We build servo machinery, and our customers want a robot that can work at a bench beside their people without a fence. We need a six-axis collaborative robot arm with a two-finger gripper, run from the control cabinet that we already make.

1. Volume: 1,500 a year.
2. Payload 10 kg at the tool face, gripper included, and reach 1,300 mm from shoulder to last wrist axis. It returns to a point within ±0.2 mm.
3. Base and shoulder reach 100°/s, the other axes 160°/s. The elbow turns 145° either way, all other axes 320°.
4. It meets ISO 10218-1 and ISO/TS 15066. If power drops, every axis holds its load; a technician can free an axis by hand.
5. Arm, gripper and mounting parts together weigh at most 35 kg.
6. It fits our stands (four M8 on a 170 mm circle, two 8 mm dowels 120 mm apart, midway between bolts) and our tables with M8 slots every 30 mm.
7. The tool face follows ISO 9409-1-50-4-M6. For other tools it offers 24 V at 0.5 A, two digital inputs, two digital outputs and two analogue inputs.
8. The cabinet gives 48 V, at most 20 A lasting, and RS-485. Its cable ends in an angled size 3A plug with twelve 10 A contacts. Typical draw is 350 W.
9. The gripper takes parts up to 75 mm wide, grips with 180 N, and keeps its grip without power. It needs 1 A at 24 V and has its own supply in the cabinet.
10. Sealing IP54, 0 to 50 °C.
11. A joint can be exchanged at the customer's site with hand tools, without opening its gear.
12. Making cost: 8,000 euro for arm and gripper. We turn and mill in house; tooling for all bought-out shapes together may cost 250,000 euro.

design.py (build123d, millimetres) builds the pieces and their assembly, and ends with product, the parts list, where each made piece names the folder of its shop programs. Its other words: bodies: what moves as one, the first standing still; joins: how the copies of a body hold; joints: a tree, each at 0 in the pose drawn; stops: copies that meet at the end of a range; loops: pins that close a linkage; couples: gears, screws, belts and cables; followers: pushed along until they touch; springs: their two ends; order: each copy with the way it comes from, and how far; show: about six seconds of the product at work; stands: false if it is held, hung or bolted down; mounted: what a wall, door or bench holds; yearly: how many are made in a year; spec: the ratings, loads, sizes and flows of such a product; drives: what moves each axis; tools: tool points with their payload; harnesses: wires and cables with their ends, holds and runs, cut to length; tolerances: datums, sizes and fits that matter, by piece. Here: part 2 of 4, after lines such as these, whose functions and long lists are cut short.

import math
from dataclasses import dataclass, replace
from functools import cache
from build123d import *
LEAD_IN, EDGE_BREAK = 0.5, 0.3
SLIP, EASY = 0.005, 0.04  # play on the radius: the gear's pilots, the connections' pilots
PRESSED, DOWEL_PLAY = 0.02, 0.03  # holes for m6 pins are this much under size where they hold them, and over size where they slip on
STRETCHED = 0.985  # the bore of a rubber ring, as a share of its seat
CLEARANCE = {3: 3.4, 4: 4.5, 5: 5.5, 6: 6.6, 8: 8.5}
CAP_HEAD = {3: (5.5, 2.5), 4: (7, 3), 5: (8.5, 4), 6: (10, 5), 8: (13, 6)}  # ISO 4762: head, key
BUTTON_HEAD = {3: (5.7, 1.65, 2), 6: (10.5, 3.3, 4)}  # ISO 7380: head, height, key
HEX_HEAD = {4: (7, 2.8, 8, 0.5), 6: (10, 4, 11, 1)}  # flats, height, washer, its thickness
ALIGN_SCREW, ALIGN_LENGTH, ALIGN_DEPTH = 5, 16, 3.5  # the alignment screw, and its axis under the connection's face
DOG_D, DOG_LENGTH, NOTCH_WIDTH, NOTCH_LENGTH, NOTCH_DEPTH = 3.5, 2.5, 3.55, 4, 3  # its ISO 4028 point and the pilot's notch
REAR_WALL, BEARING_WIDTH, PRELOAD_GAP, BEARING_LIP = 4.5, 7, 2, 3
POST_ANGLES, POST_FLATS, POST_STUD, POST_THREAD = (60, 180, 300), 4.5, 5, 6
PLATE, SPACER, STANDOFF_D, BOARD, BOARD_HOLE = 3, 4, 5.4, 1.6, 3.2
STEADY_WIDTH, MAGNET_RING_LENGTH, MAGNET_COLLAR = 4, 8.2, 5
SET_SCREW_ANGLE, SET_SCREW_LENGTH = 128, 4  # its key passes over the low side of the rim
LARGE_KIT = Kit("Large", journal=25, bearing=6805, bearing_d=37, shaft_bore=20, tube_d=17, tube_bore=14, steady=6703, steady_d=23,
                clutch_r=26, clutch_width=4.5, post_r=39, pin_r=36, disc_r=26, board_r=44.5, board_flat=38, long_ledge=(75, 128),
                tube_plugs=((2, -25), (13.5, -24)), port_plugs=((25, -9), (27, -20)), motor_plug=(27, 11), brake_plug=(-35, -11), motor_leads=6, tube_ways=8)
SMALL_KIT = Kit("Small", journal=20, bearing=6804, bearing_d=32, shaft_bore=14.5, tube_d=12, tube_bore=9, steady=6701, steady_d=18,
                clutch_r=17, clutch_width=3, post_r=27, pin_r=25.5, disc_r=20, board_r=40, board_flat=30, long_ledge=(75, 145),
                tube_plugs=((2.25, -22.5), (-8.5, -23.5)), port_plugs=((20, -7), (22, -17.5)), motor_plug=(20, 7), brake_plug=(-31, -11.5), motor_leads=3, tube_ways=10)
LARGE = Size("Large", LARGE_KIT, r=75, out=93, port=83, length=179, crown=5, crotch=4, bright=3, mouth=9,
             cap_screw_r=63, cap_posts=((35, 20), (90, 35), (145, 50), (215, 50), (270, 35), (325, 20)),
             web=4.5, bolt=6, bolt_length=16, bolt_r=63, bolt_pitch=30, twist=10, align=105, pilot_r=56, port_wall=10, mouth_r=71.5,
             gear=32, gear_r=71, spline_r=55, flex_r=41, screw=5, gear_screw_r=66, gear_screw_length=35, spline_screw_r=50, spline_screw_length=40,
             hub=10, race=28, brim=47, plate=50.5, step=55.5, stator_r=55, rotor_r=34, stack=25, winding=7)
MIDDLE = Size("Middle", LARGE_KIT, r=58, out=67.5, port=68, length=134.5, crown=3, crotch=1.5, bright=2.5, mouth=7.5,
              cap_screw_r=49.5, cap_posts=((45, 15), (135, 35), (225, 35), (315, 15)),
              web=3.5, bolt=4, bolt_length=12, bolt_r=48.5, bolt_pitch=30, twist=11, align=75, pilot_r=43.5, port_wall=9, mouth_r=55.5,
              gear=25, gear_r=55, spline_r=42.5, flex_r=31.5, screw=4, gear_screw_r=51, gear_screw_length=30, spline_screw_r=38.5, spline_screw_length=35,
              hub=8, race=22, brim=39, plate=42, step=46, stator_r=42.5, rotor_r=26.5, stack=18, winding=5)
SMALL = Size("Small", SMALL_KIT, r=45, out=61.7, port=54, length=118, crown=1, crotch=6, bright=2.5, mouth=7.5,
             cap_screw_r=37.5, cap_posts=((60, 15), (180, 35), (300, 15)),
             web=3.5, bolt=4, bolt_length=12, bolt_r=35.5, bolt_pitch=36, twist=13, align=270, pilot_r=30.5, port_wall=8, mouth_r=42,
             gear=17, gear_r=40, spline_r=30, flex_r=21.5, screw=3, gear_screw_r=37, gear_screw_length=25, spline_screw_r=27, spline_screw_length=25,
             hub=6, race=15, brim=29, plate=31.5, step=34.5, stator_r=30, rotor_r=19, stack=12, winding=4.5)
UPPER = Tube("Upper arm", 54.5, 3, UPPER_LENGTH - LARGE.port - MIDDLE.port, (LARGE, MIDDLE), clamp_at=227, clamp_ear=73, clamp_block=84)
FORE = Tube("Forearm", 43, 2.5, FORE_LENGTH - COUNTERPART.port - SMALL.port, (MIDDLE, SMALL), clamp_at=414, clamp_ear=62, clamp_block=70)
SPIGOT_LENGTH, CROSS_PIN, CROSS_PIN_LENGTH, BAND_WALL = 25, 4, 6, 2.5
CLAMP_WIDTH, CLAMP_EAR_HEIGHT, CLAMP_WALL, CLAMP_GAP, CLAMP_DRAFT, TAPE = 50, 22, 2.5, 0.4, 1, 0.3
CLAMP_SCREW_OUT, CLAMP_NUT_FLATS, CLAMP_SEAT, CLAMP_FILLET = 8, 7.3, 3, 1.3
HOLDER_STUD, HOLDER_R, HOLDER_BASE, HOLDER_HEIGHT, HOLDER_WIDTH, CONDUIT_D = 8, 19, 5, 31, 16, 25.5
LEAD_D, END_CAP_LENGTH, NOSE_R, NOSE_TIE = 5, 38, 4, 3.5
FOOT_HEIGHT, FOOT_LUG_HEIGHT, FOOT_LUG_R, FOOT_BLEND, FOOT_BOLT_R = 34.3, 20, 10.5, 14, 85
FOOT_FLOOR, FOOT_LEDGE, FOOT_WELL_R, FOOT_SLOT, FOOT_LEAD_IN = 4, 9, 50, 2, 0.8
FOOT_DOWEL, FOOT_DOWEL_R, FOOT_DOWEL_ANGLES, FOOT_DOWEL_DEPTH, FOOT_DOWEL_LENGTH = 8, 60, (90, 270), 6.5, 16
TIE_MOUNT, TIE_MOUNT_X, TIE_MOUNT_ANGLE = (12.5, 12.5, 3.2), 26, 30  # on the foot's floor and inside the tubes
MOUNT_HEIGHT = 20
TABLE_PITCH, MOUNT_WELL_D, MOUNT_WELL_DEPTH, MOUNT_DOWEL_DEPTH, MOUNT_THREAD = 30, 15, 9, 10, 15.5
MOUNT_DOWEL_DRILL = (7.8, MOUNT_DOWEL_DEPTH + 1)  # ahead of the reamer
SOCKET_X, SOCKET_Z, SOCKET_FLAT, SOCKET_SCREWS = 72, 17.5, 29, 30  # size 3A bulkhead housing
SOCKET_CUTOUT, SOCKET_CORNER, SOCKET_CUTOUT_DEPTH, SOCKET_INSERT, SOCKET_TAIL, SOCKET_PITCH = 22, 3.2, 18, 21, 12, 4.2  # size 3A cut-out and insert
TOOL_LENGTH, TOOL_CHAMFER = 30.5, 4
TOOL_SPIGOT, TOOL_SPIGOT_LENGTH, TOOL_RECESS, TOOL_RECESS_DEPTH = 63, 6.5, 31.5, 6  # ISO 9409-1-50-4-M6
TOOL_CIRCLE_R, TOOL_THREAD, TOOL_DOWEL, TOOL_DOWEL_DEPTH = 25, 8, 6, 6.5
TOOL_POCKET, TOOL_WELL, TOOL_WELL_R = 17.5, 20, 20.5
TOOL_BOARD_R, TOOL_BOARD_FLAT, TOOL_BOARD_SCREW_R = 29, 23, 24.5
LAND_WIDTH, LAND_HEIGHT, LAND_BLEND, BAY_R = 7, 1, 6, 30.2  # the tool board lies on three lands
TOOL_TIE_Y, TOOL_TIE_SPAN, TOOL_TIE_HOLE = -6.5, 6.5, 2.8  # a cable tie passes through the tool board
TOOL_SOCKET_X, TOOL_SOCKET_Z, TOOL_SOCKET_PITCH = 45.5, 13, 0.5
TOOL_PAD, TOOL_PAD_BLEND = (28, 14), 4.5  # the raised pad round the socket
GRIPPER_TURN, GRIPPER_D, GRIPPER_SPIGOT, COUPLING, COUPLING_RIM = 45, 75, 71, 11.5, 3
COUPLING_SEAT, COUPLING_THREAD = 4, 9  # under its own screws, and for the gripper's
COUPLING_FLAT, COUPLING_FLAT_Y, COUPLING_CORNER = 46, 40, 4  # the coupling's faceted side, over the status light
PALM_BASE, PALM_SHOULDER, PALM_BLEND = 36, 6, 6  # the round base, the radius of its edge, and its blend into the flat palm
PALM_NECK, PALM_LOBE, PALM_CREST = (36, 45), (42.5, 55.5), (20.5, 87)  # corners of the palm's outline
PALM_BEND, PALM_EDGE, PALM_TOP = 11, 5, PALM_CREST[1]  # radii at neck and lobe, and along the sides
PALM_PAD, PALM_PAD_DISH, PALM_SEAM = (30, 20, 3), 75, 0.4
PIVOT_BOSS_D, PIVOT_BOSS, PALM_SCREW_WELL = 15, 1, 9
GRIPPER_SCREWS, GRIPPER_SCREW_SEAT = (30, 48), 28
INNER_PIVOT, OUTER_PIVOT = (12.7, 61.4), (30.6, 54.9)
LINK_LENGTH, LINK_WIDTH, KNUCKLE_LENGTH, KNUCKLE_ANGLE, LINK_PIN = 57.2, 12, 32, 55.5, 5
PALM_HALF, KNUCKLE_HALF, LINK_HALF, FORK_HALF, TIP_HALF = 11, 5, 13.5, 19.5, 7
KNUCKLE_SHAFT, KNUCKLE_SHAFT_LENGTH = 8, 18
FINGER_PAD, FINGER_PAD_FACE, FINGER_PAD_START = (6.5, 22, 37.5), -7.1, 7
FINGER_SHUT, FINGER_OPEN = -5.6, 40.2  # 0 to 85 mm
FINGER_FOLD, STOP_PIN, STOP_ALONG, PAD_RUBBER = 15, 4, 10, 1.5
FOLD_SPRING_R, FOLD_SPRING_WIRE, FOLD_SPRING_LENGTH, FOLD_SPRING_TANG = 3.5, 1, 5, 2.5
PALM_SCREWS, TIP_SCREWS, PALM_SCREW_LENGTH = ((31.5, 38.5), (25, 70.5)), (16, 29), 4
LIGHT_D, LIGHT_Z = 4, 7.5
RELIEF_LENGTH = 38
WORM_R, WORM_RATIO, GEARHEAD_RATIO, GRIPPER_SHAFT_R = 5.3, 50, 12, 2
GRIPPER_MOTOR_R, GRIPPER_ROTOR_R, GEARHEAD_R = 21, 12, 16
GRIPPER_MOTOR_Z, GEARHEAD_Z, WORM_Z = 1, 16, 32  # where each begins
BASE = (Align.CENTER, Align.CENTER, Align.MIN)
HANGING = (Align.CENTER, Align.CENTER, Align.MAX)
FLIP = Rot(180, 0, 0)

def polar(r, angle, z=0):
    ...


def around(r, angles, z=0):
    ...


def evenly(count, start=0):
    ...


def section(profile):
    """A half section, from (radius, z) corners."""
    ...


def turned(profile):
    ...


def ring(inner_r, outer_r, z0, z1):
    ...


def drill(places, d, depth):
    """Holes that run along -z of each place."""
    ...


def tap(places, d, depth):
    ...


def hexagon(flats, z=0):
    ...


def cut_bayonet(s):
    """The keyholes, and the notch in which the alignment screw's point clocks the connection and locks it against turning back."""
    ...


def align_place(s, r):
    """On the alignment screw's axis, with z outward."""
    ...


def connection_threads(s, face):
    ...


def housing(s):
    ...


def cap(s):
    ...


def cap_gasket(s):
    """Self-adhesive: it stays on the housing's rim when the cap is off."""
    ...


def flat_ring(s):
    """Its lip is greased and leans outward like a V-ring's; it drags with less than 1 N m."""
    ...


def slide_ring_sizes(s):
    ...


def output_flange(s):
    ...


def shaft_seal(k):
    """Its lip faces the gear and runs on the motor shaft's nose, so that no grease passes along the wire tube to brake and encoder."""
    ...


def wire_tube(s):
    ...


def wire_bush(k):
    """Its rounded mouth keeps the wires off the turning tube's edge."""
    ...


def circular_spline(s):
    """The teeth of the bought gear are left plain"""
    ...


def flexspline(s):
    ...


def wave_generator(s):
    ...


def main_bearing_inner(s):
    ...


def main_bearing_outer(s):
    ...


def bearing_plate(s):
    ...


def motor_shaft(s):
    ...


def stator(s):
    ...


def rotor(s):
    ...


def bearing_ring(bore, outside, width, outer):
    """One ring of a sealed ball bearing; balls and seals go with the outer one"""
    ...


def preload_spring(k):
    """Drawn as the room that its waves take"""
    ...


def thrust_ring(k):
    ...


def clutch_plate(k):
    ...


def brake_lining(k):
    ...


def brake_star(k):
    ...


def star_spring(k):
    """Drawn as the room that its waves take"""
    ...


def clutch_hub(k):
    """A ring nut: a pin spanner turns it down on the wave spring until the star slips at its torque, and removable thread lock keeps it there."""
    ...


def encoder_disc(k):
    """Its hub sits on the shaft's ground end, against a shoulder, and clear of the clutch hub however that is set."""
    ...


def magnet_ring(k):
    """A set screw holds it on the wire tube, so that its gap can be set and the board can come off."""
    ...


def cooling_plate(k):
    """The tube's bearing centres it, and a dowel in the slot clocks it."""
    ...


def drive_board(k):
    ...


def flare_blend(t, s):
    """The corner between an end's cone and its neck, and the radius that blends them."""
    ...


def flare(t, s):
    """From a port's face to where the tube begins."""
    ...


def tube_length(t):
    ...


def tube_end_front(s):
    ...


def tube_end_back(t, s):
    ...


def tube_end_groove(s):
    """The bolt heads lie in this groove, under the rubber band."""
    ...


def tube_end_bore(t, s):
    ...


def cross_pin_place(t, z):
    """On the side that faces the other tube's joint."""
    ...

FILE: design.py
def tube_end(t, s):
    (neck, z0, z1), (corner, radius) = tube_end_groove(s), flare_blend(t, s)
    with BuildPart() as part:
        with BuildSketch(Plane.XZ) as half:
            Polygon(*tube_end_front(s), *tube_end_back(t, s)[-2::-1], *tube_end_bore(t, s), align=None)
            fillet(half.vertices().sort_by_distance(corner)[0], radius)
        revolve(axis=Axis.Z)
        add(ring(neck, s.r, z0, z1), mode=Mode.SUBTRACT)
        cut_bayonet(s)
        drill([cross_pin_place(t, flare(t, s) + SPIGOT_LENGTH / 2)], CROSS_PIN - PRESSED, 10)
    return part.part


def tube_seats(t):
    near = [(t.seat_r + LEAD_IN, 0), (t.seat_r, LEAD_IN), (t.seat_r, SPIGOT_LENGTH + 1), (t.r - t.wall, SPIGOT_LENGTH + 1)]
    return near, [(r, tube_length(t) - z) for r, z in near]


def arm_tube(t):
    length, (near, far) = tube_length(t), tube_seats(t)
    with BuildPart() as part:
        revolve(section([(t.r, 0), *near, *far[::-1], (t.r, length)]), Axis.Z)
        drill([cross_pin_place(t, z) for z in (SPIGOT_LENGTH / 2, length - SPIGOT_LENGTH / 2)], CROSS_PIN - PRESSED, 10)
    return part.part


def band_sizes(s):
    return round(STRETCHED * (s.r + 0.5 - BAND_WALL), 1), s.r + 0.5, 0, s.band


def clamp_outline(t, inset):
    """Half a clamp as seen along the tube: taut from each ear over the tube's crown."""
    r = t.r + CLAMP_WALL + 1 - inset
    corners = [(inset - t.clamp_ear, CLAMP_EAR_HEIGHT - inset / 4), (t.clamp_block - inset, CLAMP_EAR_HEIGHT - inset / 4)]
    touches = [polar(r, math.degrees(math.atan2(z, x) + way * math.acos(r / math.hypot(x, z))))[:2] for (x, z), way in zip(corners, (-1, 1))]
    lean = CLAMP_EAR_HEIGHT * math.tan(math.radians(CLAMP_DRAFT))
    with BuildSketch(Plane.XZ) as outline:
        with BuildLine():
            Polyline(touches[0], corners[0], (corners[0][0] - lean, 0), (corners[1][0] + lean, 0), corners[1], touches[1])
            ThreePointArc(touches[1], (0, r), touches[0])
        make_face()
    return outline.sketch


def clamp_body(t, inset):
    with BuildPart() as body:
        extrude(clamp_outline(t, inset), CLAMP_WIDTH, both=True)
        with BuildSketch(Plane.XY.offset(CLAMP_GAP)):
            Rectangle(4 * t.r, CLAMP_WIDTH - 2 * inset)
        extrude(amount=2 * t.r, taper=CLAMP_DRAFT, mode=Mode.INTERSECT)
    return body.part


def clamp_screws(t, z=0):
    return [Pos(side * (t.r + CLAMP_SCREW_OUT), 0, z) * Rot(0, 0, 30) for side in (-1, 1)]


def clamp_wells(t):
    """Hexagon wells take a screw's head in one half and its nut in the other."""
    with BuildPart() as wells:
        for place in clamp_screws(t, CLAMP_SEAT):
            extrude(place * hexagon(CLAMP_NUT_FLATS), t.r, taper=-0.6)
        with Locations(*clamp_screws(t, CLAMP_SEAT)):
            Cylinder(CLEARANCE[4] / 2, CLAMP_SEAT - CLAMP_GAP, align=HANGING)
    return wells.part


def clamp_hollow(t):
    """The hollow, the seat on the tube and the notch for the holder's square stud."""
    with BuildPart() as room:
        add(clamp_body(t, CLAMP_WALL))
        fillet(room.edges().filter_by(lambda e: e.center().Z > 1 and (abs(e.center().Y) > 1 or e.center().Z < CLAMP_EAR_HEIGHT)), CLAMP_FILLET)
        for place in clamp_screws(t):
            extrude(place * hexagon(CLAMP_NUT_FLATS + 4.4), 2 * t.r, taper=-0.6, mode=Mode.SUBTRACT)
        Cylinder(t.r, CLAMP_WIDTH + 10, rotation=(90, 0, 0))
        with Locations((t.clamp_block, 0, 0)):
            Box(10, HOLDER_STUD, HOLDER_STUD, rotation=(45, 0, 0))
        split(bisect_by=Plane.XY.offset(CLAMP_GAP))
    return room.part


def clamp_half(t):
    with BuildPart() as part:
        add(clamp_body(t, 0))
        add(clamp_hollow(t), mode=Mode.SUBTRACT)
        add(clamp_wells(t), mode=Mode.SUBTRACT)
    return part.part


def clamp_tape(t):
    with BuildPart() as part:
        extrude(clamp_outline(t, -TAPE), CLAMP_WIDTH / 2, both=True)
        extrude(clamp_outline(t, 0), CLAMP_WIDTH, both=True, mode=Mode.SUBTRACT)
        mirror(about=Plane.XY)
        with Locations((t.clamp_block, 0, 0)):
            Box(4, CLAMP_WIDTH + 2, 2 * CLAMP_EAR_HEIGHT - 2, mode=Mode.SUBTRACT)
    return part.part


def make_holder_base():
    """z points out of the clamp."""
    under = -CLAMP_WALL - 0.15
    with BuildPart() as part:
        Cylinder(HOLDER_R, HOLDER_BASE, align=BASE)
        Box(HOLDER_STUD, HOLDER_STUD, -under, rotation=(0, 0, 45), align=HANGING)
        with Locations((0, 0, under)):
            Cylinder(8, 2.5, align=HANGING)
    return part.part


def make_conduit_holder():
    """The conduit runs along x. It clicks round on its base, and is drawn fixed where it is set"""
    with BuildPart() as part:
        revolve(section([(0, HOLDER_BASE), (HOLDER_R, HOLDER_BASE), (HOLDER_R, 8), (HOLDER_R - 2, 10), (0, 10)]), Axis.Z)
        with BuildSketch(Plane.YZ):
            with Locations((0, HOLDER_HEIGHT)):
                Circle(CONDUIT_D / 2 + 5)
                Rectangle(CONDUIT_D + 4, HOLDER_HEIGHT - 9, align=(Align.CENTER, Align.MAX))
                RectangleRounded(CONDUIT_D + 16, 10, 2)  # hinge and catch
                Circle(CONDUIT_D / 2, mode=Mode.SUBTRACT)
        extrude(amount=HOLDER_WIDTH / 2, both=True)
    return part.part


def make_conduit_end_cap():
    r = CONDUIT_D / 2
    with BuildPart() as part:
        revolve(section([(r, 0), (r + 2.5, 0), (r + 2.5, 24), (r, 27), (NOSE_R, 27), (NOSE_R, END_CAP_LENGTH), (LEAD_D / 2, END_CAP_LENGTH), (LEAD_D / 2, 24), (r, 24)]), Axis.Z)
        Box(2 * r, LEAD_D + 0.3, 24, align=(Align.MIN, Align.CENTER, Align.MIN), mode=Mode.SUBTRACT)  # the lead goes in sideways
        Box(2 * r, LEAD_D - 1, END_CAP_LENGTH, align=(Align.MIN, Align.CENTER, Align.MIN), mode=Mode.SUBTRACT)  # and snaps into the nose
    return part.part


def make_nose_tie():
    """Draws the end cap's slit nose shut on the lead."""
    with BuildPart() as part:
        add(ring(NOSE_R, NOSE_R + 1, 0, NOSE_TIE))
        with Locations((0, NOSE_R + 2.3, NOSE_TIE / 2)):
            Box(5, 4, NOSE_TIE + 2)
    return part.part


# ================================================================ Foot and tool flange

SOCKET_FACE = Plane((SOCKET_X, 0, SOCKET_Z), x_dir=(0, 1, 0), z_dir=(1, 0, 0)).location
TOOL_SOCKET_FACE = Plane((TOOL_SOCKET_X, 0, TOOL_SOCKET_Z), x_dir=(0, 1, 0), z_dir=(1, 0, 0)).location


def foot_outline():
    with BuildSketch() as outline:
        Circle(LARGE.r)
        with PolarLocations(FOOT_BOLT_R - 10, 4, 45):
            SlotCenterToCenter(20, 2 * FOOT_LUG_R)
        offset(amount=FOOT_BLEND)
        offset(amount=-FOOT_BLEND)
    return outline.sketch


def foot_bore():
    r, top = LARGE.pilot_r, FOOT_HEIGHT
    return [(r + LEAD_IN, top), (r, top - LEAD_IN), (r, FOOT_LEDGE), (FOOT_WELL_R, FOOT_LEDGE), (FOOT_WELL_R, FOOT_FLOOR), (0, FOOT_FLOOR)]


def make_foot():
    s = LARGE
    with BuildPart() as part:
        Cylinder(s.r, FOOT_HEIGHT, align=BASE)
        chamfer(part.edges().sort_by(Axis.Z)[-1], EDGE_BREAK)
        extrude(foot_outline(), FOOT_LUG_HEIGHT, dir=(0, 0, 1))
        revolve(section([(0, FOOT_HEIGHT), *foot_bore()]), Axis.Z, mode=Mode.SUBTRACT)
        connection_threads(s, Pos(0, 0, FOOT_HEIGHT))
        drill(around(FOOT_BOLT_R, evenly(4, 45), FOOT_LUG_HEIGHT), CLEARANCE[8], FOOT_LUG_HEIGHT)
        hole, slot = around(FOOT_DOWEL_R, FOOT_DOWEL_ANGLES)
        with BuildSketch():
            with Locations(hole):
                Circle((FOOT_DOWEL + DOWEL_PLAY) / 2)
            with Locations(slot):
                SlotCenterToCenter(FOOT_SLOT, FOOT_DOWEL + DOWEL_PLAY)
        extrude(amount=FOOT_DOWEL_DEPTH, mode=Mode.SUBTRACT)
        chamfer(part.edges(Select.LAST).group_by(Axis.Z)[0], FOOT_LEAD_IN)
        with Locations(SOCKET_FACE):
            Box(s.r, SOCKET_FLAT, 5, align=BASE, mode=Mode.SUBTRACT)
        with BuildSketch(SOCKET_FACE):
            RectangleRounded(SOCKET_CUTOUT, SOCKET_CUTOUT, SOCKET_CORNER)
        extrude(amount=-SOCKET_CUTOUT_DEPTH, mode=Mode.SUBTRACT)
        tap([SOCKET_FACE * p for p in around(SOCKET_SCREWS / 2, (0, 180))], 3, 8)
    return part.part


def table_bolts():
    """Eight M8 in five of the table's slots grip with three times the base's peak torque."""
    return around(math.sqrt(2) * TABLE_PITCH, evenly(4), MOUNT_HEIGHT) + around(2 * TABLE_PITCH, evenly(4, 45), MOUNT_HEIGHT)


def make_mounting_plate():
    with BuildPart() as part:
        extrude(foot_outline(), MOUNT_HEIGHT, dir=(0, 0, 1))
        tap(around(FOOT_BOLT_R, evenly(4, 45), MOUNT_HEIGHT), 8, MOUNT_THREAD)
        drill(around(FOOT_DOWEL_R, FOOT_DOWEL_ANGLES, MOUNT_HEIGHT), FOOT_DOWEL - PRESSED, MOUNT_DOWEL_DEPTH)
        drill(around(FOOT_DOWEL_R, FOOT_DOWEL_ANGLES, MOUNT_HEIGHT), *MOUNT_DOWEL_DRILL)
        with Locations(*table_bolts()):
            CounterBoreHole(CLEARANCE[8] / 2, MOUNT_WELL_D / 2, MOUNT_WELL_DEPTH)
    return part.part


def make_tie_mount():
    with BuildPart() as part:
        Box(*TIE_MOUNT[:2], 1, align=BASE)
        Box(7, 4, TIE_MOUNT[2], align=BASE)
        with Locations((0, 0, 1)):
            Box(3, 4, 1.3, align=BASE, mode=Mode.SUBTRACT)
    return part.part


def make_foot_socket():
    with BuildPart() as part:
        with BuildSketch():
            RectangleRounded(40, 27, 6)
        extrude(amount=3)
        with BuildSketch():
            RectangleRounded(23, 25, 3)
        extrude(amount=24)
        with BuildSketch():
            RectangleRounded(SOCKET_INSERT, SOCKET_INSERT, 3)
        extrude(amount=-SOCKET_TAIL)
        with BuildSketch(Plane.XZ.offset(13.7), Plane.XZ.offset(-14.7)):  # the locking lever's cheeks
            Polygon((-5, 9), (5, 9), (8, 34), (-13, 42), (-13, 30), align=None)
        extrude(amount=1)
        with Locations((0, 0, 14)):
            Cylinder(3, 33, rotation=(90, 0, 0))
        drill(around(SOCKET_SCREWS / 2, (0, 180), 3), CLEARANCE[3], 3)
    return part.part


def make_supply_plug():
    """The angled hood of the control box's cable, with its gland; the cable itself is left out with the box"""
    with BuildPart() as part:
        with Locations((0, 0, 24)):
            Box(27, 27, 52, align=BASE)
        chamfer(part.edges().filter_by(Axis.Y).group_by(Axis.Z)[-1].sort_by(Axis.X)[0], 9)
        fillet(part.edges().filter_by(lambda e: e.center().Z > 25), 2.5)
        gland = Pos(13, 0, 61) * Rot(0, 90, 0)
        add(gland * turned([(0, 0), (11, 0), (11, 11), (10, 11), (10, 14), (11.5, 14), (11.5, 25), (7, 31), (0, 31)]))
        for start, length in ((6, 5), (14, 9)):
            extrude(gland * hexagon(24, start), length)
        with Locations(Pos(0, 13.5, 61) * Rot(90, 0, 0)):  # the insert's screw
            Cylinder(3, 2)
            Box(6, 0.8, 1, align=HANGING, mode=Mode.SUBTRACT)
    return part.part


def tool_flange_outside():
    """From the tool face back to the joint."""
    spigot, r, shoulder = TOOL_SPIGOT / 2, SMALL.r, TOOL_LENGTH - TOOL_SPIGOT_LENGTH
    return [(spigot - LEAD_IN, TOOL_LENGTH), (spigot, TOOL_LENGTH - LEAD_IN), (spigot, shoulder), (r - TOOL_CHAMFER, shoulder), (r, shoulder - TOOL_CHAMFER), (r, EDGE_BREAK), (r - EDGE_BREAK, 0)]


def tool_flange_pocket():
    r = SMALL.pilot_r
    return [(r + LEAD_IN, 0), (r, LEAD_IN), (r, TOOL_POCKET), (TOOL_WELL_R, TOOL_POCKET), (TOOL_WELL_R, TOOL_WELL), (0, TOOL_WELL)]


def tool_flange_recess():
    r, floor = TOOL_RECESS / 2, TOOL_LENGTH - TOOL_RECESS_DEPTH
    return [(r + LEAD_IN, TOOL_LENGTH), (r, TOOL_LENGTH - LEAD_IN), (r, floor), (0, floor)]


def tool_pad_outline():
    with BuildSketch(Plane.XY.offset(TOOL_SOCKET_Z - TOOL_PAD[1] / 2)) as outline:
        Circle(SMALL.r)
        with Locations((TOOL_SOCKET_X - 4, 0)):
            Trapezoid(TOOL_PAD[0] + 4, 8, 76, rotation=-90)
        fillet(outline.vertices().filter_by(lambda v: 0 < v.X < SMALL.r - 1), TOOL_PAD_BLEND)
    return outline.sketch


def tool_bays():
    """The pocket's floor is sunk between the lands, so that no live copper lies on the flange."""
    with BuildSketch() as bays:
        Circle(BAY_R)
        with Locations(*around(TOOL_WELL_R - 1, POST_ANGLES)):
            Rectangle(BAY_R, LAND_WIDTH, align=(Align.MIN, Align.CENTER), mode=Mode.SUBTRACT)
        fillet(bays.vertices().filter_by(lambda v: math.hypot(v.X, v.Y) > TOOL_BOARD_R and abs(v.Y) > 1), LAND_BLEND)
    return bays.sketch


def make_tool_flange():
    s = SMALL
    with BuildPart() as part:
        revolve(section([(0, TOOL_LENGTH), *tool_flange_outside(), (0, 0)]), Axis.Z)
        extrude(tool_pad_outline(), TOOL_PAD[1], dir=(0, 0, 1))
        for hollow in (tool_flange_pocket(), tool_flange_recess()):
            revolve(section([(0, hollow[0][1]), *hollow]), Axis.Z, mode=Mode.SUBTRACT)
        extrude(Pos(0, 0, TOOL_POCKET) * tool_bays(), LAND_HEIGHT, dir=(0, 0, 1), mode=Mode.SUBTRACT)
        connection_threads(s, FLIP)
        tap([p * FLIP for p in around(TOOL_BOARD_SCREW_R, POST_ANGLES, TOOL_POCKET)], 3, POST_THREAD)
        tap(around(TOOL_CIRCLE_R, evenly(4, 45), TOOL_LENGTH), 6, TOOL_THREAD)
        drill(around(TOOL_CIRCLE_R, [0], TOOL_LENGTH), TOOL_DOWEL, TOOL_DOWEL_DEPTH)
        drill([TOOL_SOCKET_FACE], 8, TOOL_SOCKET_X - s.pilot_r + 2)
    return part.part


def make_tool_board():
    with BuildPart() as part:
        with BuildSketch():
            Circle(TOOL_BOARD_R)
            with Locations((TOOL_BOARD_FLAT + TOOL_BOARD_R, 0)):
                Rectangle(2 * TOOL_BOARD_R, 2 * TOOL_BOARD_R, mode=Mode.SUBTRACT)
            with Locations(*around(TOOL_BOARD_SCREW_R, POST_ANGLES)):
                Circle(CLEARANCE[3] / 2, mode=Mode.SUBTRACT)
            with Locations((0, TOOL_TIE_Y)), GridLocations(TOOL_TIE_SPAN, 0, 2, 1):
                Circle(TOOL_TIE_HOLE / 2, mode=Mode.SUBTRACT)
        extrude(amount=BOARD)
    return part.part


def make_tool_socket():
    with BuildPart() as part:
        revolve(section([(0, -8), (4, -8), (4, 9), (2.8, 9), (2.8, 3), (0, 3)]), Axis.Z)
        extrude(hexagon(10), 2)
    return part.part


def make_tool_socket_cover():
    """Seats on the collar and keeps the unused socket tight."""
    return turned([(4, 2), (5, 2), (5, 10.3), (4.5, 10.8), (0, 10.8), (0, 9.8), (4, 9.8)])


# ================================================================ Gripper: z toward the fingertips, x the way they open

# Its own screws and pivots are drawn without threads
KNUCKLE_END = polar(KNUCKLE_LENGTH, 90 - KNUCKLE_ANGLE)[:2]
HEEL = (OUTER_PIVOT[0] - INNER_PIVOT[0], OUTER_PIVOT[1] - INNER_PIVOT[1])
FOLD_SPRING = Pos(KNUCKLE_END[0], KNUCKLE_HALF - FOLD_SPRING_LENGTH, KNUCKLE_END[1]) * Rot(-90, 0, 0)
SPRING_TANGS = (Pos(-FOLD_SPRING_R, 0, 0), Pos(FOLD_SPRING_R, 0, FOLD_SPRING_LENGTH) * FLIP)  # into the knuckle and into the outer link
LIGHT = Pos(0, GRIPPER_D / 2, LIGHT_Z) * Rot(-90, 0, 0)


def on_outer_link(along, inward=0):
    """From its pivot on the knuckle."""
    heading = (Vector(0, LINK_LENGTH) - Vector(KNUCKLE_END)).normalized()
    return tuple(Vector(KNUCKLE_END) + heading * along + Vector(-heading.Y, heading.X) * inward)[:2]


FOLD_STOP = on_outer_link(STOP_ALONG, (LINK_WIDTH + STOP_PIN) / 2)


def tip_screws():
    return [Pos(LINK_WIDTH / 2, 0, z) * Rot(0, 90, 0) for z in TIP_SCREWS]


def gripper_screws(z):
    return [Pos(x * GRIPPER_SCREWS[0] / 2, y * GRIPPER_SCREWS[1] / 2, z) for x in (-1, 1) for y in (-1, 1)]


def pin_holes(*centres, play=0.06, d=LINK_PIN):
    with Locations(*[(x, 0, z) for x, z in centres]):
        Cylinder((d + play) / 2, GRIPPER_D, rotation=(90, 0, 0), mode=Mode.SUBTRACT)


def bar(a, b, width):
    with BuildSketch(Plane.XZ) as sketch:
        SlotCenterPoint(((a[0] + b[0]) / 2, (a[1] + b[1]) / 2), b, width)
    return sketch.sketch


def make_gripper_coupling():
    r, back, front = GRIPPER_D / 2, TOOL_SPIGOT / 2 + EASY, GRIPPER_SPIGOT / 2 + SLIP
    corner = (COUPLING_FLAT / 2, COUPLING_FLAT_Y)
    touch = polar(r, math.degrees(math.atan2(corner[1], corner[0]) - math.acos(r / math.hypot(*corner))))[:2]
    with BuildPart() as part:
        with BuildSketch(Plane.XY.offset(-COUPLING_RIM)) as outline:
            with BuildLine():
                Polyline(touch, corner, (-corner[0], corner[1]), (-touch[0], touch[1]))
                ThreePointArc((-touch[0], touch[1]), (0, -r), touch)
            make_face()
            fillet(outline.vertices().group_by(Axis.Y)[-1], COUPLING_CORNER)
        extrude(amount=COUPLING + 2 * COUPLING_RIM, dir=(0, 0, 1))
        chamfer(part.faces().filter_by(Axis.Z).edges(), LEAD_IN)
        drill([Pos()], 2 * back, COUPLING_RIM)
        drill([Pos(0, 0, COUPLING + COUPLING_RIM)], 2 * front, COUPLING_RIM)
        drill(around(TOOL_CIRCLE_R, evenly(4), COUPLING), CLEARANCE[6], COUPLING)
        drill(around(TOOL_CIRCLE_R, evenly(4), COUPLING), 11, COUPLING - COUPLING_SEAT)
        drill(around(TOOL_CIRCLE_R, [-GRIPPER_TURN], COUPLING), TOOL_DOWEL + 2 * EASY, COUPLING)
        drill(gripper_screws(COUPLING), 5, COUPLING_THREAD)
    return part.part

def make_lead_relief():
    with BuildPart() as part:
        revolve(section([(0, 0), (4.5, 0), (4.5, 4), (3.6, 5), (3.6, RELIEF_LENGTH), (0, RELIEF_LENGTH)]), Axis.Z)
        with BuildSketch():
            SlotCenterToCenter(15, 6, rotation=90)
        extrude(amount=1)
        with GridLocations(0, 15, 1, 2):  # its two screws
            Cylinder(1.9, 2.5, align=BASE)
    return part.part


def make_status_light():
    with BuildPart() as part:
        Cylinder(LIGHT_D / 2, 1.2)
        fillet(part.edges().sort_by(Axis.Z)[-1], 0.5)
    return part.part


def socket_pin(length):
    """A screw or pivot of the gripper; its head stands a little proud."""
    with BuildPart() as part:
        revolve(section([(0, -length), (LINK_PIN / 2, -length), (LINK_PIN / 2, 0.3), (LINK_PIN / 2 - 0.4, 0.7), (0, 0.7)]), Axis.Z)
        extrude(hexagon(2, 0.7), -1.5, mode=Mode.SUBTRACT)
    return part.part


def palm_plate():
    """Waisted above the base, with a lobe round each knuckle's shaft and rounded sides."""
    half = [(PALM_NECK[0], PALM_BASE - 2 * PALM_SHOULDER), PALM_NECK, PALM_LOBE, PALM_CREST]
    with BuildPart() as plate:
        with BuildSketch(Plane.XZ) as outline:
            Polygon(*half, *[(-x, z) for x, z in half[::-1]], align=None)
            fillet(outline.vertices().filter_by(lambda v: PALM_BASE < v.Y < PALM_TOP), PALM_BEND)
        extrude(amount=PALM_HALF, both=True)
        fillet(plate.faces().filter_by(Axis.Y).edges().filter_by(lambda e: abs(e.center().X) > 1), PALM_EDGE)
    return plate.part


def palm_base():
    """The round base holds motor and gearhead; its top sweeps up into both faces of the palm."""
    r, foot = GRIPPER_D / 2, PALM_HALF + PALM_BLEND
    with BuildPart() as base:
        with BuildSketch(Plane.XZ) as half:
            Polygon((0, 0), (GRIPPER_SPIGOT / 2, 0), (GRIPPER_SPIGOT / 2, COUPLING_RIM), (r, COUPLING_RIM), (r, PALM_BASE), (0, PALM_BASE), align=None)
            fillet(half.vertices().sort_by_distance((r, PALM_BASE))[0], PALM_SHOULDER)
        revolve(axis=Axis.Z)
        with BuildSketch(Plane.YZ):
            with Locations((0, PALM_BASE)):
                Rectangle(2 * foot, 2 * PALM_BLEND)
            with Locations((0, PALM_BASE + PALM_BLEND)), GridLocations(2 * foot, 0, 2, 1):
                Circle(PALM_BLEND, mode=Mode.SUBTRACT)
        extrude(amount=PALM_NECK[0] - PALM_EDGE - 1, both=True)
    return base.part


def make_gripper_palm():
    r, slot = GRIPPER_D / 2, 2 * KNUCKLE_HALF + 0.2
    with BuildPart() as part:
        add(palm_base())
        add(palm_plate())
        for side in (-1, 1):
            with Locations((side * INNER_PIVOT[0], 0, INNER_PIVOT[1])):
                Cylinder(PIVOT_BOSS_D / 2, 2 * (PALM_HALF + PIVOT_BOSS), rotation=(90, 0, 0))
            with Locations((side * (OUTER_PIVOT[0] + 7), 0, OUTER_PIVOT[1] + 9)):
                Box(30, slot, 34, mode=Mode.SUBTRACT)
            with Locations((side * OUTER_PIVOT[0], 0, OUTER_PIVOT[1])):
                Cylinder(KNUCKLE_SHAFT / 2 + 0.03, KNUCKLE_SHAFT_LENGTH + 0.2, rotation=(90, 0, 0), mode=Mode.SUBTRACT)
            pin_holes(*[(side * x, z) for x, z in (INNER_PIVOT, *PALM_SCREWS)], play=0)
            x, z = PALM_SCREWS[0]
            drill([Pos(side * x, 0, z) * Rot(turn, 0, 0) * Pos(0, 0, r) for turn in (90, -90)], PALM_SCREW_WELL, r - PALM_HALF + LEAD_IN)
        with Locations((0, 0, OUTER_PIVOT[1])):  # room for the worm wheels
            Box(56, slot, 44, mode=Mode.SUBTRACT)
        for radius, depth in ((WORM_R + 0.05, OUTER_PIVOT[1] + 12.1), (GEARHEAD_R, WORM_Z), (GRIPPER_MOTOR_R, GEARHEAD_Z)):
            Cylinder(radius, depth, align=BASE, mode=Mode.SUBTRACT)
        drill(gripper_screws(PALM_BASE), CLEARANCE[5], PALM_BASE)
        drill(gripper_screws(PALM_BASE + 1), 9.5, PALM_BASE + 1 - GRIPPER_SCREW_SEAT)
        drill([LIGHT], LIGHT_D, 0.6)
        with Locations(*around(r, (0, 180), COUPLING_RIM)):  # the seam between its two shells
            Box(2 * PALM_SEAM, PALM_SEAM, PALM_BASE - PALM_SHOULDER, align=BASE, mode=Mode.SUBTRACT)
    return part.part


def make_palm_pad():
    """Its dished face takes a round part in an encompassing grip."""
    with BuildPart() as part:
        with BuildSketch():
            RectangleRounded(*PALM_PAD[:2], 2)
        extrude(amount=PALM_PAD[2])
        with Locations((0, 0, PALM_PAD[2] - 1 + PALM_PAD_DISH)):
            Cylinder(PALM_PAD_DISH, GRIPPER_D, rotation=(90, 0, 0), mode=Mode.SUBTRACT)
    return part.part


def make_gripper_motor():
    """Stator and end shields."""
    shaft, bore, z0, z1 = GRIPPER_SHAFT_R + 0.03, GRIPPER_ROTOR_R + 0.4, GRIPPER_MOTOR_Z, GEARHEAD_Z
    return turned([(shaft, z0), (GRIPPER_MOTOR_R, z0), (GRIPPER_MOTOR_R, z1), (shaft, z1), (shaft, z1 - 3), (bore, z1 - 3), (bore, z0 + 3), (shaft, z0 + 3)])


def make_gripper_motor_rotor():
    """Its shaft is the gearhead's first sun wheel."""
    shaft, z0, z1, end = GRIPPER_SHAFT_R, GRIPPER_MOTOR_Z + 3.1, GEARHEAD_Z - 3.1, (GEARHEAD_Z + WORM_Z) / 2 - 0.5
    return turned([(0, GRIPPER_MOTOR_Z), (shaft, GRIPPER_MOTOR_Z), (shaft, z0), (GRIPPER_ROTOR_R, z0), (GRIPPER_ROTOR_R, z1), (shaft, z1), (shaft, end), (0, end)])


def make_gripper_gearhead():
    """Two planetary stages between motor and worm, drawn as their case"""
    return ring(GRIPPER_SHAFT_R + 0.03, GEARHEAD_R, GEARHEAD_Z, WORM_Z)


def make_gripper_worm():
    """The teeth of worm and wheels are left plain"""
    tail, start, end = (GEARHEAD_Z + WORM_Z) / 2, WORM_Z + 0.1, OUTER_PIVOT[1] + 12
    return turned([(0, tail), (GRIPPER_SHAFT_R, tail), (GRIPPER_SHAFT_R, start), (WORM_R, start), (WORM_R, end), (0, end)])


def make_finger_knuckle():
    wheel, middle = OUTER_PIVOT[0] - WORM_R - 0.1, 180 + (FINGER_OPEN + FINGER_SHUT) / 2
    with BuildPart() as part:
        with BuildSketch(Plane.XZ):
            Circle(wheel)
            Polygon((0, 0), *[polar(2 * wheel, middle + a)[:2] for a in (-28, 28)], align=None, mode=Mode.INTERSECT)
        extrude(amount=KNUCKLE_HALF - 1, both=True)
        extrude(bar((0, 0), KNUCKLE_END, LINK_WIDTH), KNUCKLE_HALF, both=True)
        extrude(bar([0.75 * v for v in KNUCKLE_END], FOLD_STOP, 9), KNUCKLE_HALF, both=True)
        Cylinder(KNUCKLE_SHAFT / 2, KNUCKLE_SHAFT_LENGTH, rotation=(90, 0, 0))
        pin_holes(KNUCKLE_END)
        pin_holes(FOLD_STOP, play=0, d=STOP_PIN)
        drill([FOLD_SPRING * FLIP], 2 * (FOLD_SPRING_R + FOLD_SPRING_WIRE), FOLD_SPRING_LENGTH)
        drill([FOLD_SPRING * SPRING_TANGS[0]], FOLD_SPRING_WIRE, FOLD_SPRING_TANG)
    return part.part


def make_finger_spring():
    """A torsion spring round the pivot, its coils drawn as a plain ring."""
    with BuildPart() as part:
        add(ring(FOLD_SPRING_R - 0.55 * FOLD_SPRING_WIRE, FOLD_SPRING_R + 0.55 * FOLD_SPRING_WIRE, 0, FOLD_SPRING_LENGTH))
        with Locations(*SPRING_TANGS):
            Cylinder(FOLD_SPRING_WIRE / 2, FOLD_SPRING_TANG, align=HANGING)
    return part.part


def make_finger_outer_link():
    """Its spring keeps it on the knuckle's stop pin for a parallel grip; a part that meets the inner link folds it off the stop, and the tip wraps round."""
    end = (0, LINK_LENGTH)
    with BuildPart() as part:
        extrude(bar(KNUCKLE_END, end, LINK_WIDTH), LINK_HALF, both=True)
        chamfer(part.faces().filter_by(Axis.Y).edges(), 0.8)
        for (x, z), half, r in ((KNUCKLE_END, KNUCKLE_HALF + 0.1, 16), (end, TIP_HALF + 0.1, 13)):
            with Locations((x, 0, z)):
                Cylinder(r, 2 * half, rotation=(90, 0, 0), mode=Mode.SUBTRACT)
        pin_holes(KNUCKLE_END, end, play=0)
        pin_holes(on_outer_link(STOP_ALONG), play=0, d=STOP_PIN)  # takes a screw that locks the fold
        drill([FOLD_SPRING * SPRING_TANGS[1]], FOLD_SPRING_WIRE, FOLD_SPRING_TANG)
    return part.part


def make_finger_inner_link():
    half = [(FORK_HALF, -7), (FORK_HALF, 10), (FORK_HALF - 2, 14), (FORK_HALF - 2, 37), (LINK_HALF, 41), (LINK_HALF, LINK_LENGTH + 7)]
    with BuildPart() as part:
        extrude(bar((0, 0), (0, LINK_LENGTH), LINK_WIDTH), FORK_HALF, both=True)
        with BuildSketch(Plane.YZ):
            Polygon(*half, *[(-y, z) for y, z in half[::-1]], align=None)
            Rectangle(2 * (PALM_HALF + PIVOT_BOSS) + 0.2, 60, mode=Mode.SUBTRACT)
            with Locations((0, LINK_LENGTH)):
                Rectangle(2 * TIP_HALF + 0.2, 24, mode=Mode.SUBTRACT)
        extrude(amount=LINK_WIDTH, both=True, mode=Mode.INTERSECT)
        pin_holes((0, 0))
        pin_holes((0, LINK_LENGTH), play=0)
        pin_holes((0, 19), (0, 27), (0, 48), play=0, d=2.6)
    return part.part


def make_fingertip():
    back = FINGER_PAD_FACE + FINGER_PAD[0]
    with BuildPart() as part:
        extrude(bar((0, 0), HEEL, LINK_WIDTH), TIP_HALF, both=True)
        extrude(section([(back, 0), (16, -1), (8, 6), (6, 11), (6, 33), (4, 38), (back, 38)]), TIP_HALF, both=True)
        pin_holes((0, 0), HEEL)
        drill(tip_screws(), LINK_PIN, PALM_SCREW_LENGTH)
    return part.part


def pad_layer(start, end):
    with BuildPart() as part:
        with Locations((FINGER_PAD_FACE + (start + end) / 2, 0, FINGER_PAD_START)):
            Box(end - start, *FINGER_PAD[1:], align=BASE)
        fillet(part.edges().filter_by(Axis.X).group_by(Axis.Z)[-1], 3)
    return part.part


def make_finger_pad():
    return pad_layer(PAD_RUBBER, FINGER_PAD[0])


def make_finger_pad_rubber():
    return pad_layer(0, PAD_RUBBER)


# ================================================================ Standard parts


def cap_screw(d, length):
    head, key = CAP_HEAD[d]
    with BuildPart() as part:
        revolve(section([(0, -length), (0.38 * d, -length), (d / 2, 0.12 * d - length), (d / 2, 0), (head / 2, 0), (head / 2, 0.9 * d), (0.45 * head, d), (0, d)]), Axis.Z)
        extrude(hexagon(key, d), -0.55 * d, mode=Mode.SUBTRACT)
    return part.part


def button_screw(d, length):
    head, height, key = BUTTON_HEAD[d]
    with BuildPart() as part:
        revolve(section([(0, -length), (0.38 * d, -length), (d / 2, 0.12 * d - length), (d / 2, 0), (head / 2, 0), (head / 2, 0.15 * height), (0.45 * head, 0.45 * height),
                         (0.25 * head, height), (0, height)]), Axis.Z)
        extrude(hexagon(key, height), -0.65 * height, mode=Mode.SUBTRACT)
    return part.part


def hex_bolt(d, length):
    """The origin lies under the captive washer."""
    flats, height, washer, thick = HEX_HEAD[d]
    with BuildPart() as part:
        revolve(section([(0, thick - length), (d / 2, thick - length), (d / 2, 0), (washer / 2, 0), (washer / 2, thick), (0, thick)]), Axis.Z)
        extrude(hexagon(flats, thick), height)
    return part.part


def post(length):
    with BuildPart() as part:
        extrude(hexagon(POST_FLATS), length)
        Cylinder(1.5, POST_STUD, align=HANGING)
        drill([Pos(0, 0, length)], 3, 7.5)
    return part.part


def make_clamp_nut():
    with BuildPart() as part:
        extrude(hexagon(7), 3.2)
        revolve(section([(0, 3.2), (3.3, 3.2), (2.8, 5), (0, 5)]), Axis.Z)
        drill([Pos(0, 0, 5)], 4, 5)
    return part.part


def make_encoder_set_screw():
    with BuildPart() as part:
        Cylinder(1.5, SET_SCREW_LENGTH, align=HANGING)
        chamfer(part.edges().sort_by(Axis.Z)[0], 0.35)
        extrude(hexagon(1.5), -1.5, mode=Mode.SUBTRACT)
    return part.part


def make_alignment_screw():
    """The origin lies on the shoulder behind its point."""
    r, top = ALIGN_SCREW / 2, ALIGN_LENGTH - DOG_LENGTH
    with BuildPart() as part:
        revolve(section([(0, -DOG_LENGTH), (DOG_D / 2 - 0.3, -DOG_LENGTH), (DOG_D / 2, 0.3 - DOG_LENGTH), (DOG_D / 2, 0), (r, 0), (r, top - 0.4), (r - 0.4, top), (0, top)]), Axis.Z)
        extrude(hexagon(2.5, top), -3, mode=Mode.SUBTRACT)
    return part.part


def dowel(d, length):
    r, c = d / 2, d / 10
    return turned([(0, 0), (r - c, 0), (r, c), (r, length - c), (r - c, length), (0, length)])


# ================================================================ The pieces of each size


def make_large_housing():
    return housing(LARGE)


def make_large_cap():
    return cap(LARGE)


def make_large_cap_gasket():
    return cap_gasket(LARGE)


def make_large_flat_ring():
    return flat_ring(LARGE)


def make_large_brake_wave_spring():
    return star_spring(LARGE.kit)


def make_large_slide_ring():
    return ring(*slide_ring_sizes(LARGE))


def make_large_rubber_band():
    return ring(*band_sizes(LARGE))


def make_large_output_flange():
    return output_flange(LARGE)


def make_large_wire_tube():
    return wire_tube(LARGE)


def make_large_bearing_plate():
    return bearing_plate(LARGE)


def make_large_motor_shaft():
    return motor_shaft(LARGE)


def make_large_motor_stator():
    return stator(LARGE)


def make_large_motor_rotor():
    return rotor(LARGE)


def make_large_flexspline():
    return flexspline(LARGE)


def make_large_circular_spline():
    return circular_spline(LARGE)


def make_large_wave_generator():
    return wave_generator(LARGE)


def make_large_main_bearing_inner_ring():
    return main_bearing_inner(LARGE)


def make_large_main_bearing_outer_ring():
    return main_bearing_outer(LARGE)


def make_middle_housing():
    return housing(MIDDLE)


def make_middle_cap():
    return cap(MIDDLE)


def make_middle_cap_gasket():
    return cap_gasket(MIDDLE)


def make_middle_flat_ring():
    return flat_ring(MIDDLE)


def make_middle_brake_wave_spring():
    return star_spring(MIDDLE.kit)


def make_middle_slide_ring():
    return ring(*slide_ring_sizes(MIDDLE))


def make_middle_rubber_band():
    return ring(*band_sizes(MIDDLE))


def make_middle_output_flange():
    return output_flange(MIDDLE)


def make_middle_wire_tube():
    return wire_tube(MIDDLE)


def make_middle_bearing_plate():
    return bearing_plate(MIDDLE)


def make_middle_motor_shaft():
    return motor_shaft(MIDDLE)


def make_middle_motor_stator():
    return stator(MIDDLE)


def make_middle_motor_rotor():
    return rotor(MIDDLE)


def make_middle_flexspline():
    return flexspline(MIDDLE)


def make_middle_circular_spline():
    return circular_spline(MIDDLE)


def make_middle_wave_generator():
    return wave_generator(MIDDLE)


def make_middle_main_bearing_inner_ring():
    return main_bearing_inner(MIDDLE)


def make_middle_main_bearing_outer_ring():
    return main_bearing_outer(MIDDLE)


def make_small_housing():
    return housing(SMALL)


def make_small_cap():
    return cap(SMALL)


def make_small_cap_gasket():
    return cap_gasket(SMALL)


def make_small_flat_ring():
    return flat_ring(SMALL)


def make_small_brake_wave_spring():
    return star_spring(SMALL.kit)


def make_small_slide_ring():
    return ring(*slide_ring_sizes(SMALL))


def make_small_rubber_band():
    return ring(*band_sizes(SMALL))


def make_small_output_flange():
    return output_flange(SMALL)


def make_small_wire_tube():
    return wire_tube(SMALL)


def make_small_bearing_plate():
    return bearing_plate(SMALL)


def make_small_motor_shaft():
    return motor_shaft(SMALL)


def make_small_motor_stator():
    return stator(SMALL)


def make_small_motor_rotor():
    return rotor(SMALL)


def make_small_flexspline():
    return flexspline(SMALL)


def make_small_circular_spline():
    return circular_spline(SMALL)


def make_small_wave_generator():
    return wave_generator(SMALL)


def make_small_main_bearing_inner_ring():
    return main_bearing_inner(SMALL)


def make_small_main_bearing_outer_ring():
    return main_bearing_outer(SMALL)


def make_large_thrust_ring():
    return thrust_ring(LARGE_KIT)


def make_large_brake_star():
    return brake_star(LARGE_KIT)


def make_large_cooling_plate():
    return cooling_plate(LARGE_KIT)


def make_large_drive_board():
    return drive_board(LARGE_KIT)


def make_large_preload_wave_washer():
    return preload_spring(LARGE_KIT)


def make_large_clutch_hub():
    return clutch_hub(LARGE_KIT)


def make_large_clutch_plate():
    return clutch_plate(LARGE_KIT)


def make_large_brake_lining():
    return brake_lining(LARGE_KIT)


def make_large_shaft_seal():
    return shaft_seal(LARGE_KIT)


def make_large_wire_bush():
    return wire_bush(LARGE_KIT)


def make_large_motor_encoder_disc():
    return encoder_disc(LARGE_KIT)


def make_large_output_encoder_ring():
    return magnet_ring(LARGE_KIT)


def make_large_shaft_bearing_inner_ring():
    return bearing_ring(LARGE_KIT.journal, LARGE_KIT.bearing_d, BEARING_WIDTH, outer=False)


def make_large_shaft_bearing_outer_ring():
    return bearing_ring(LARGE_KIT.journal, LARGE_KIT.bearing_d, BEARING_WIDTH, outer=True)


def make_large_tube_bearing_inner_ring():
    return bearing_ring(LARGE_KIT.tube_d, LARGE_KIT.steady_d, STEADY_WIDTH, outer=False)


def make_large_tube_bearing_outer_ring():
    return bearing_ring(LARGE_KIT.tube_d, LARGE_KIT.steady_d, STEADY_WIDTH, outer=True)


def make_small_thrust_ring():
    return thrust_ring(SMALL_KIT)


def make_small_brake_star():
    return brake_star(SMALL_KIT)


def make_small_cooling_plate():
    return cooling_plate(SMALL_KIT)


def make_small_drive_board():
    return drive_board(SMALL_KIT)


def make_small_preload_wave_washer():
    return preload_spring(SMALL_KIT)


def make_small_clutch_hub():
    return clutch_hub(SMALL_KIT)


def make_small_clutch_plate():
    return clutch_plate(SMALL_KIT)


def make_small_brake_lining():
    return brake_lining(SMALL_KIT)


def make_small_shaft_seal():
    return shaft_seal(SMALL_KIT)


def make_small_wire_bush():
    return wire_bush(SMALL_KIT)


def make_small_motor_encoder_disc():
    return encoder_disc(SMALL_KIT)


def make_small_output_encoder_ring():
    return magnet_ring(SMALL_KIT)


def make_small_shaft_bearing_inner_ring():
    return bearing_ring(SMALL_KIT.journal, SMALL_KIT.bearing_d, BEARING_WIDTH, outer=False)


def make_small_shaft_bearing_outer_ring():
    return bearing_ring(SMALL_KIT.journal, SMALL_KIT.bearing_d, BEARING_WIDTH, outer=True)


def make_small_tube_bearing_inner_ring():
    return bearing_ring(SMALL_KIT.tube_d, SMALL_KIT.steady_d, STEADY_WIDTH, outer=False)


def make_small_tube_bearing_outer_ring():
    return bearing_ring(SMALL_KIT.tube_d, SMALL_KIT.steady_d, STEADY_WIDTH, outer=True)


def make_upper_arm_tube():
    return arm_tube(UPPER)


def make_upper_arm_clamp_half():
    return clamp_half(UPPER)


def make_upper_arm_clamp_tape():
    return clamp_tape(UPPER)


def make_upper_arm_large_end():
    return tube_end(UPPER, LARGE)


def make_upper_arm_middle_end():
    return tube_end(UPPER, MIDDLE)


def make_forearm_tube():
    return arm_tube(FORE)


def make_forearm_clamp_half():
    return clamp_half(FORE)


def make_forearm_clamp_tape():
    return clamp_tape(FORE)


def make_forearm_middle_end():
    return tube_end(FORE, MIDDLE)


def make_forearm_small_end():
    return tube_end(FORE, SMALL)


# ================================================================ Where each copy goes, what holds it, and when it is fitted

PLACES, BODIES = {}, {"foot": []}
JOINS, JOINTS, COUPLES, FOLLOWERS, DRIVES, STOPS, SPRINGS, LOOPS, ORDER, CLOSING = ([] for _ in range(10))
UP, DOWN = (0, 0, 1), (0, 0, -1)


def put(piece, body, *places):
    """Places copies of a piece on a body, and gives their names."""
    known = PLACES.setdefault(piece, [])
    names = [f"{piece}-{len(known) + k + 1}" for k in range(len(places))]
    known.extend(places)
    BODIES.setdefault(body, []).extend(names)
    return names


def point(frame, *xyz):
    return [round(v, 4) for v in (frame * Pos(*xyz)).position]


def way(frame, direction):
    return [round(v, 6) for v in (frame * Pos(*direction)).position - frame.position]


def step(copies, frame, direction, travel, **more):
    return {"put": copies, "from": way(frame, direction), "travel": travel, **more}


def join(first, second, how):
    JOINS.extend([a, b, how] for a in first for b in second)


def bolts(s, seat, body):
    """The bolts of a connection stand in its tapped side before the keyholes go over them. M6 take 12 N m, M4 take 4."""
    return step(put(f"Joint bolt M{s.bolt}", body, *[seat * p for p in around(s.bolt_r, s.bolt_angles, s.web)]), seat, UP, 30)


def twist_on(group, s, seat, body, keyholes_move):
    """A bayonet: either the side with the keyholes or the side with the bolts is brought up and twisted home.
    The alignment screw goes into the pilot's notch, and then the bolts are tightened."""
    turn = {"at": point(seat, 0, 0, 0), "axis": way(seat, UP), "angle": -s.twist if keyholes_move else s.twist}
    screw = seat * align_place(s, s.pilot_r - EASY)
    return step([f"@{group}"], seat, UP if keyholes_move else DOWN, 40, turn=turn), step(put("Alignment screw", body, screw), screw, UP, 25)


RATINGS = {"Large": (270, 330, 120), "Middle": (120, 150, 180), "Small": (40, 56, 180)}  # N m lasting, N m peak, degrees a second
MODULES = {}
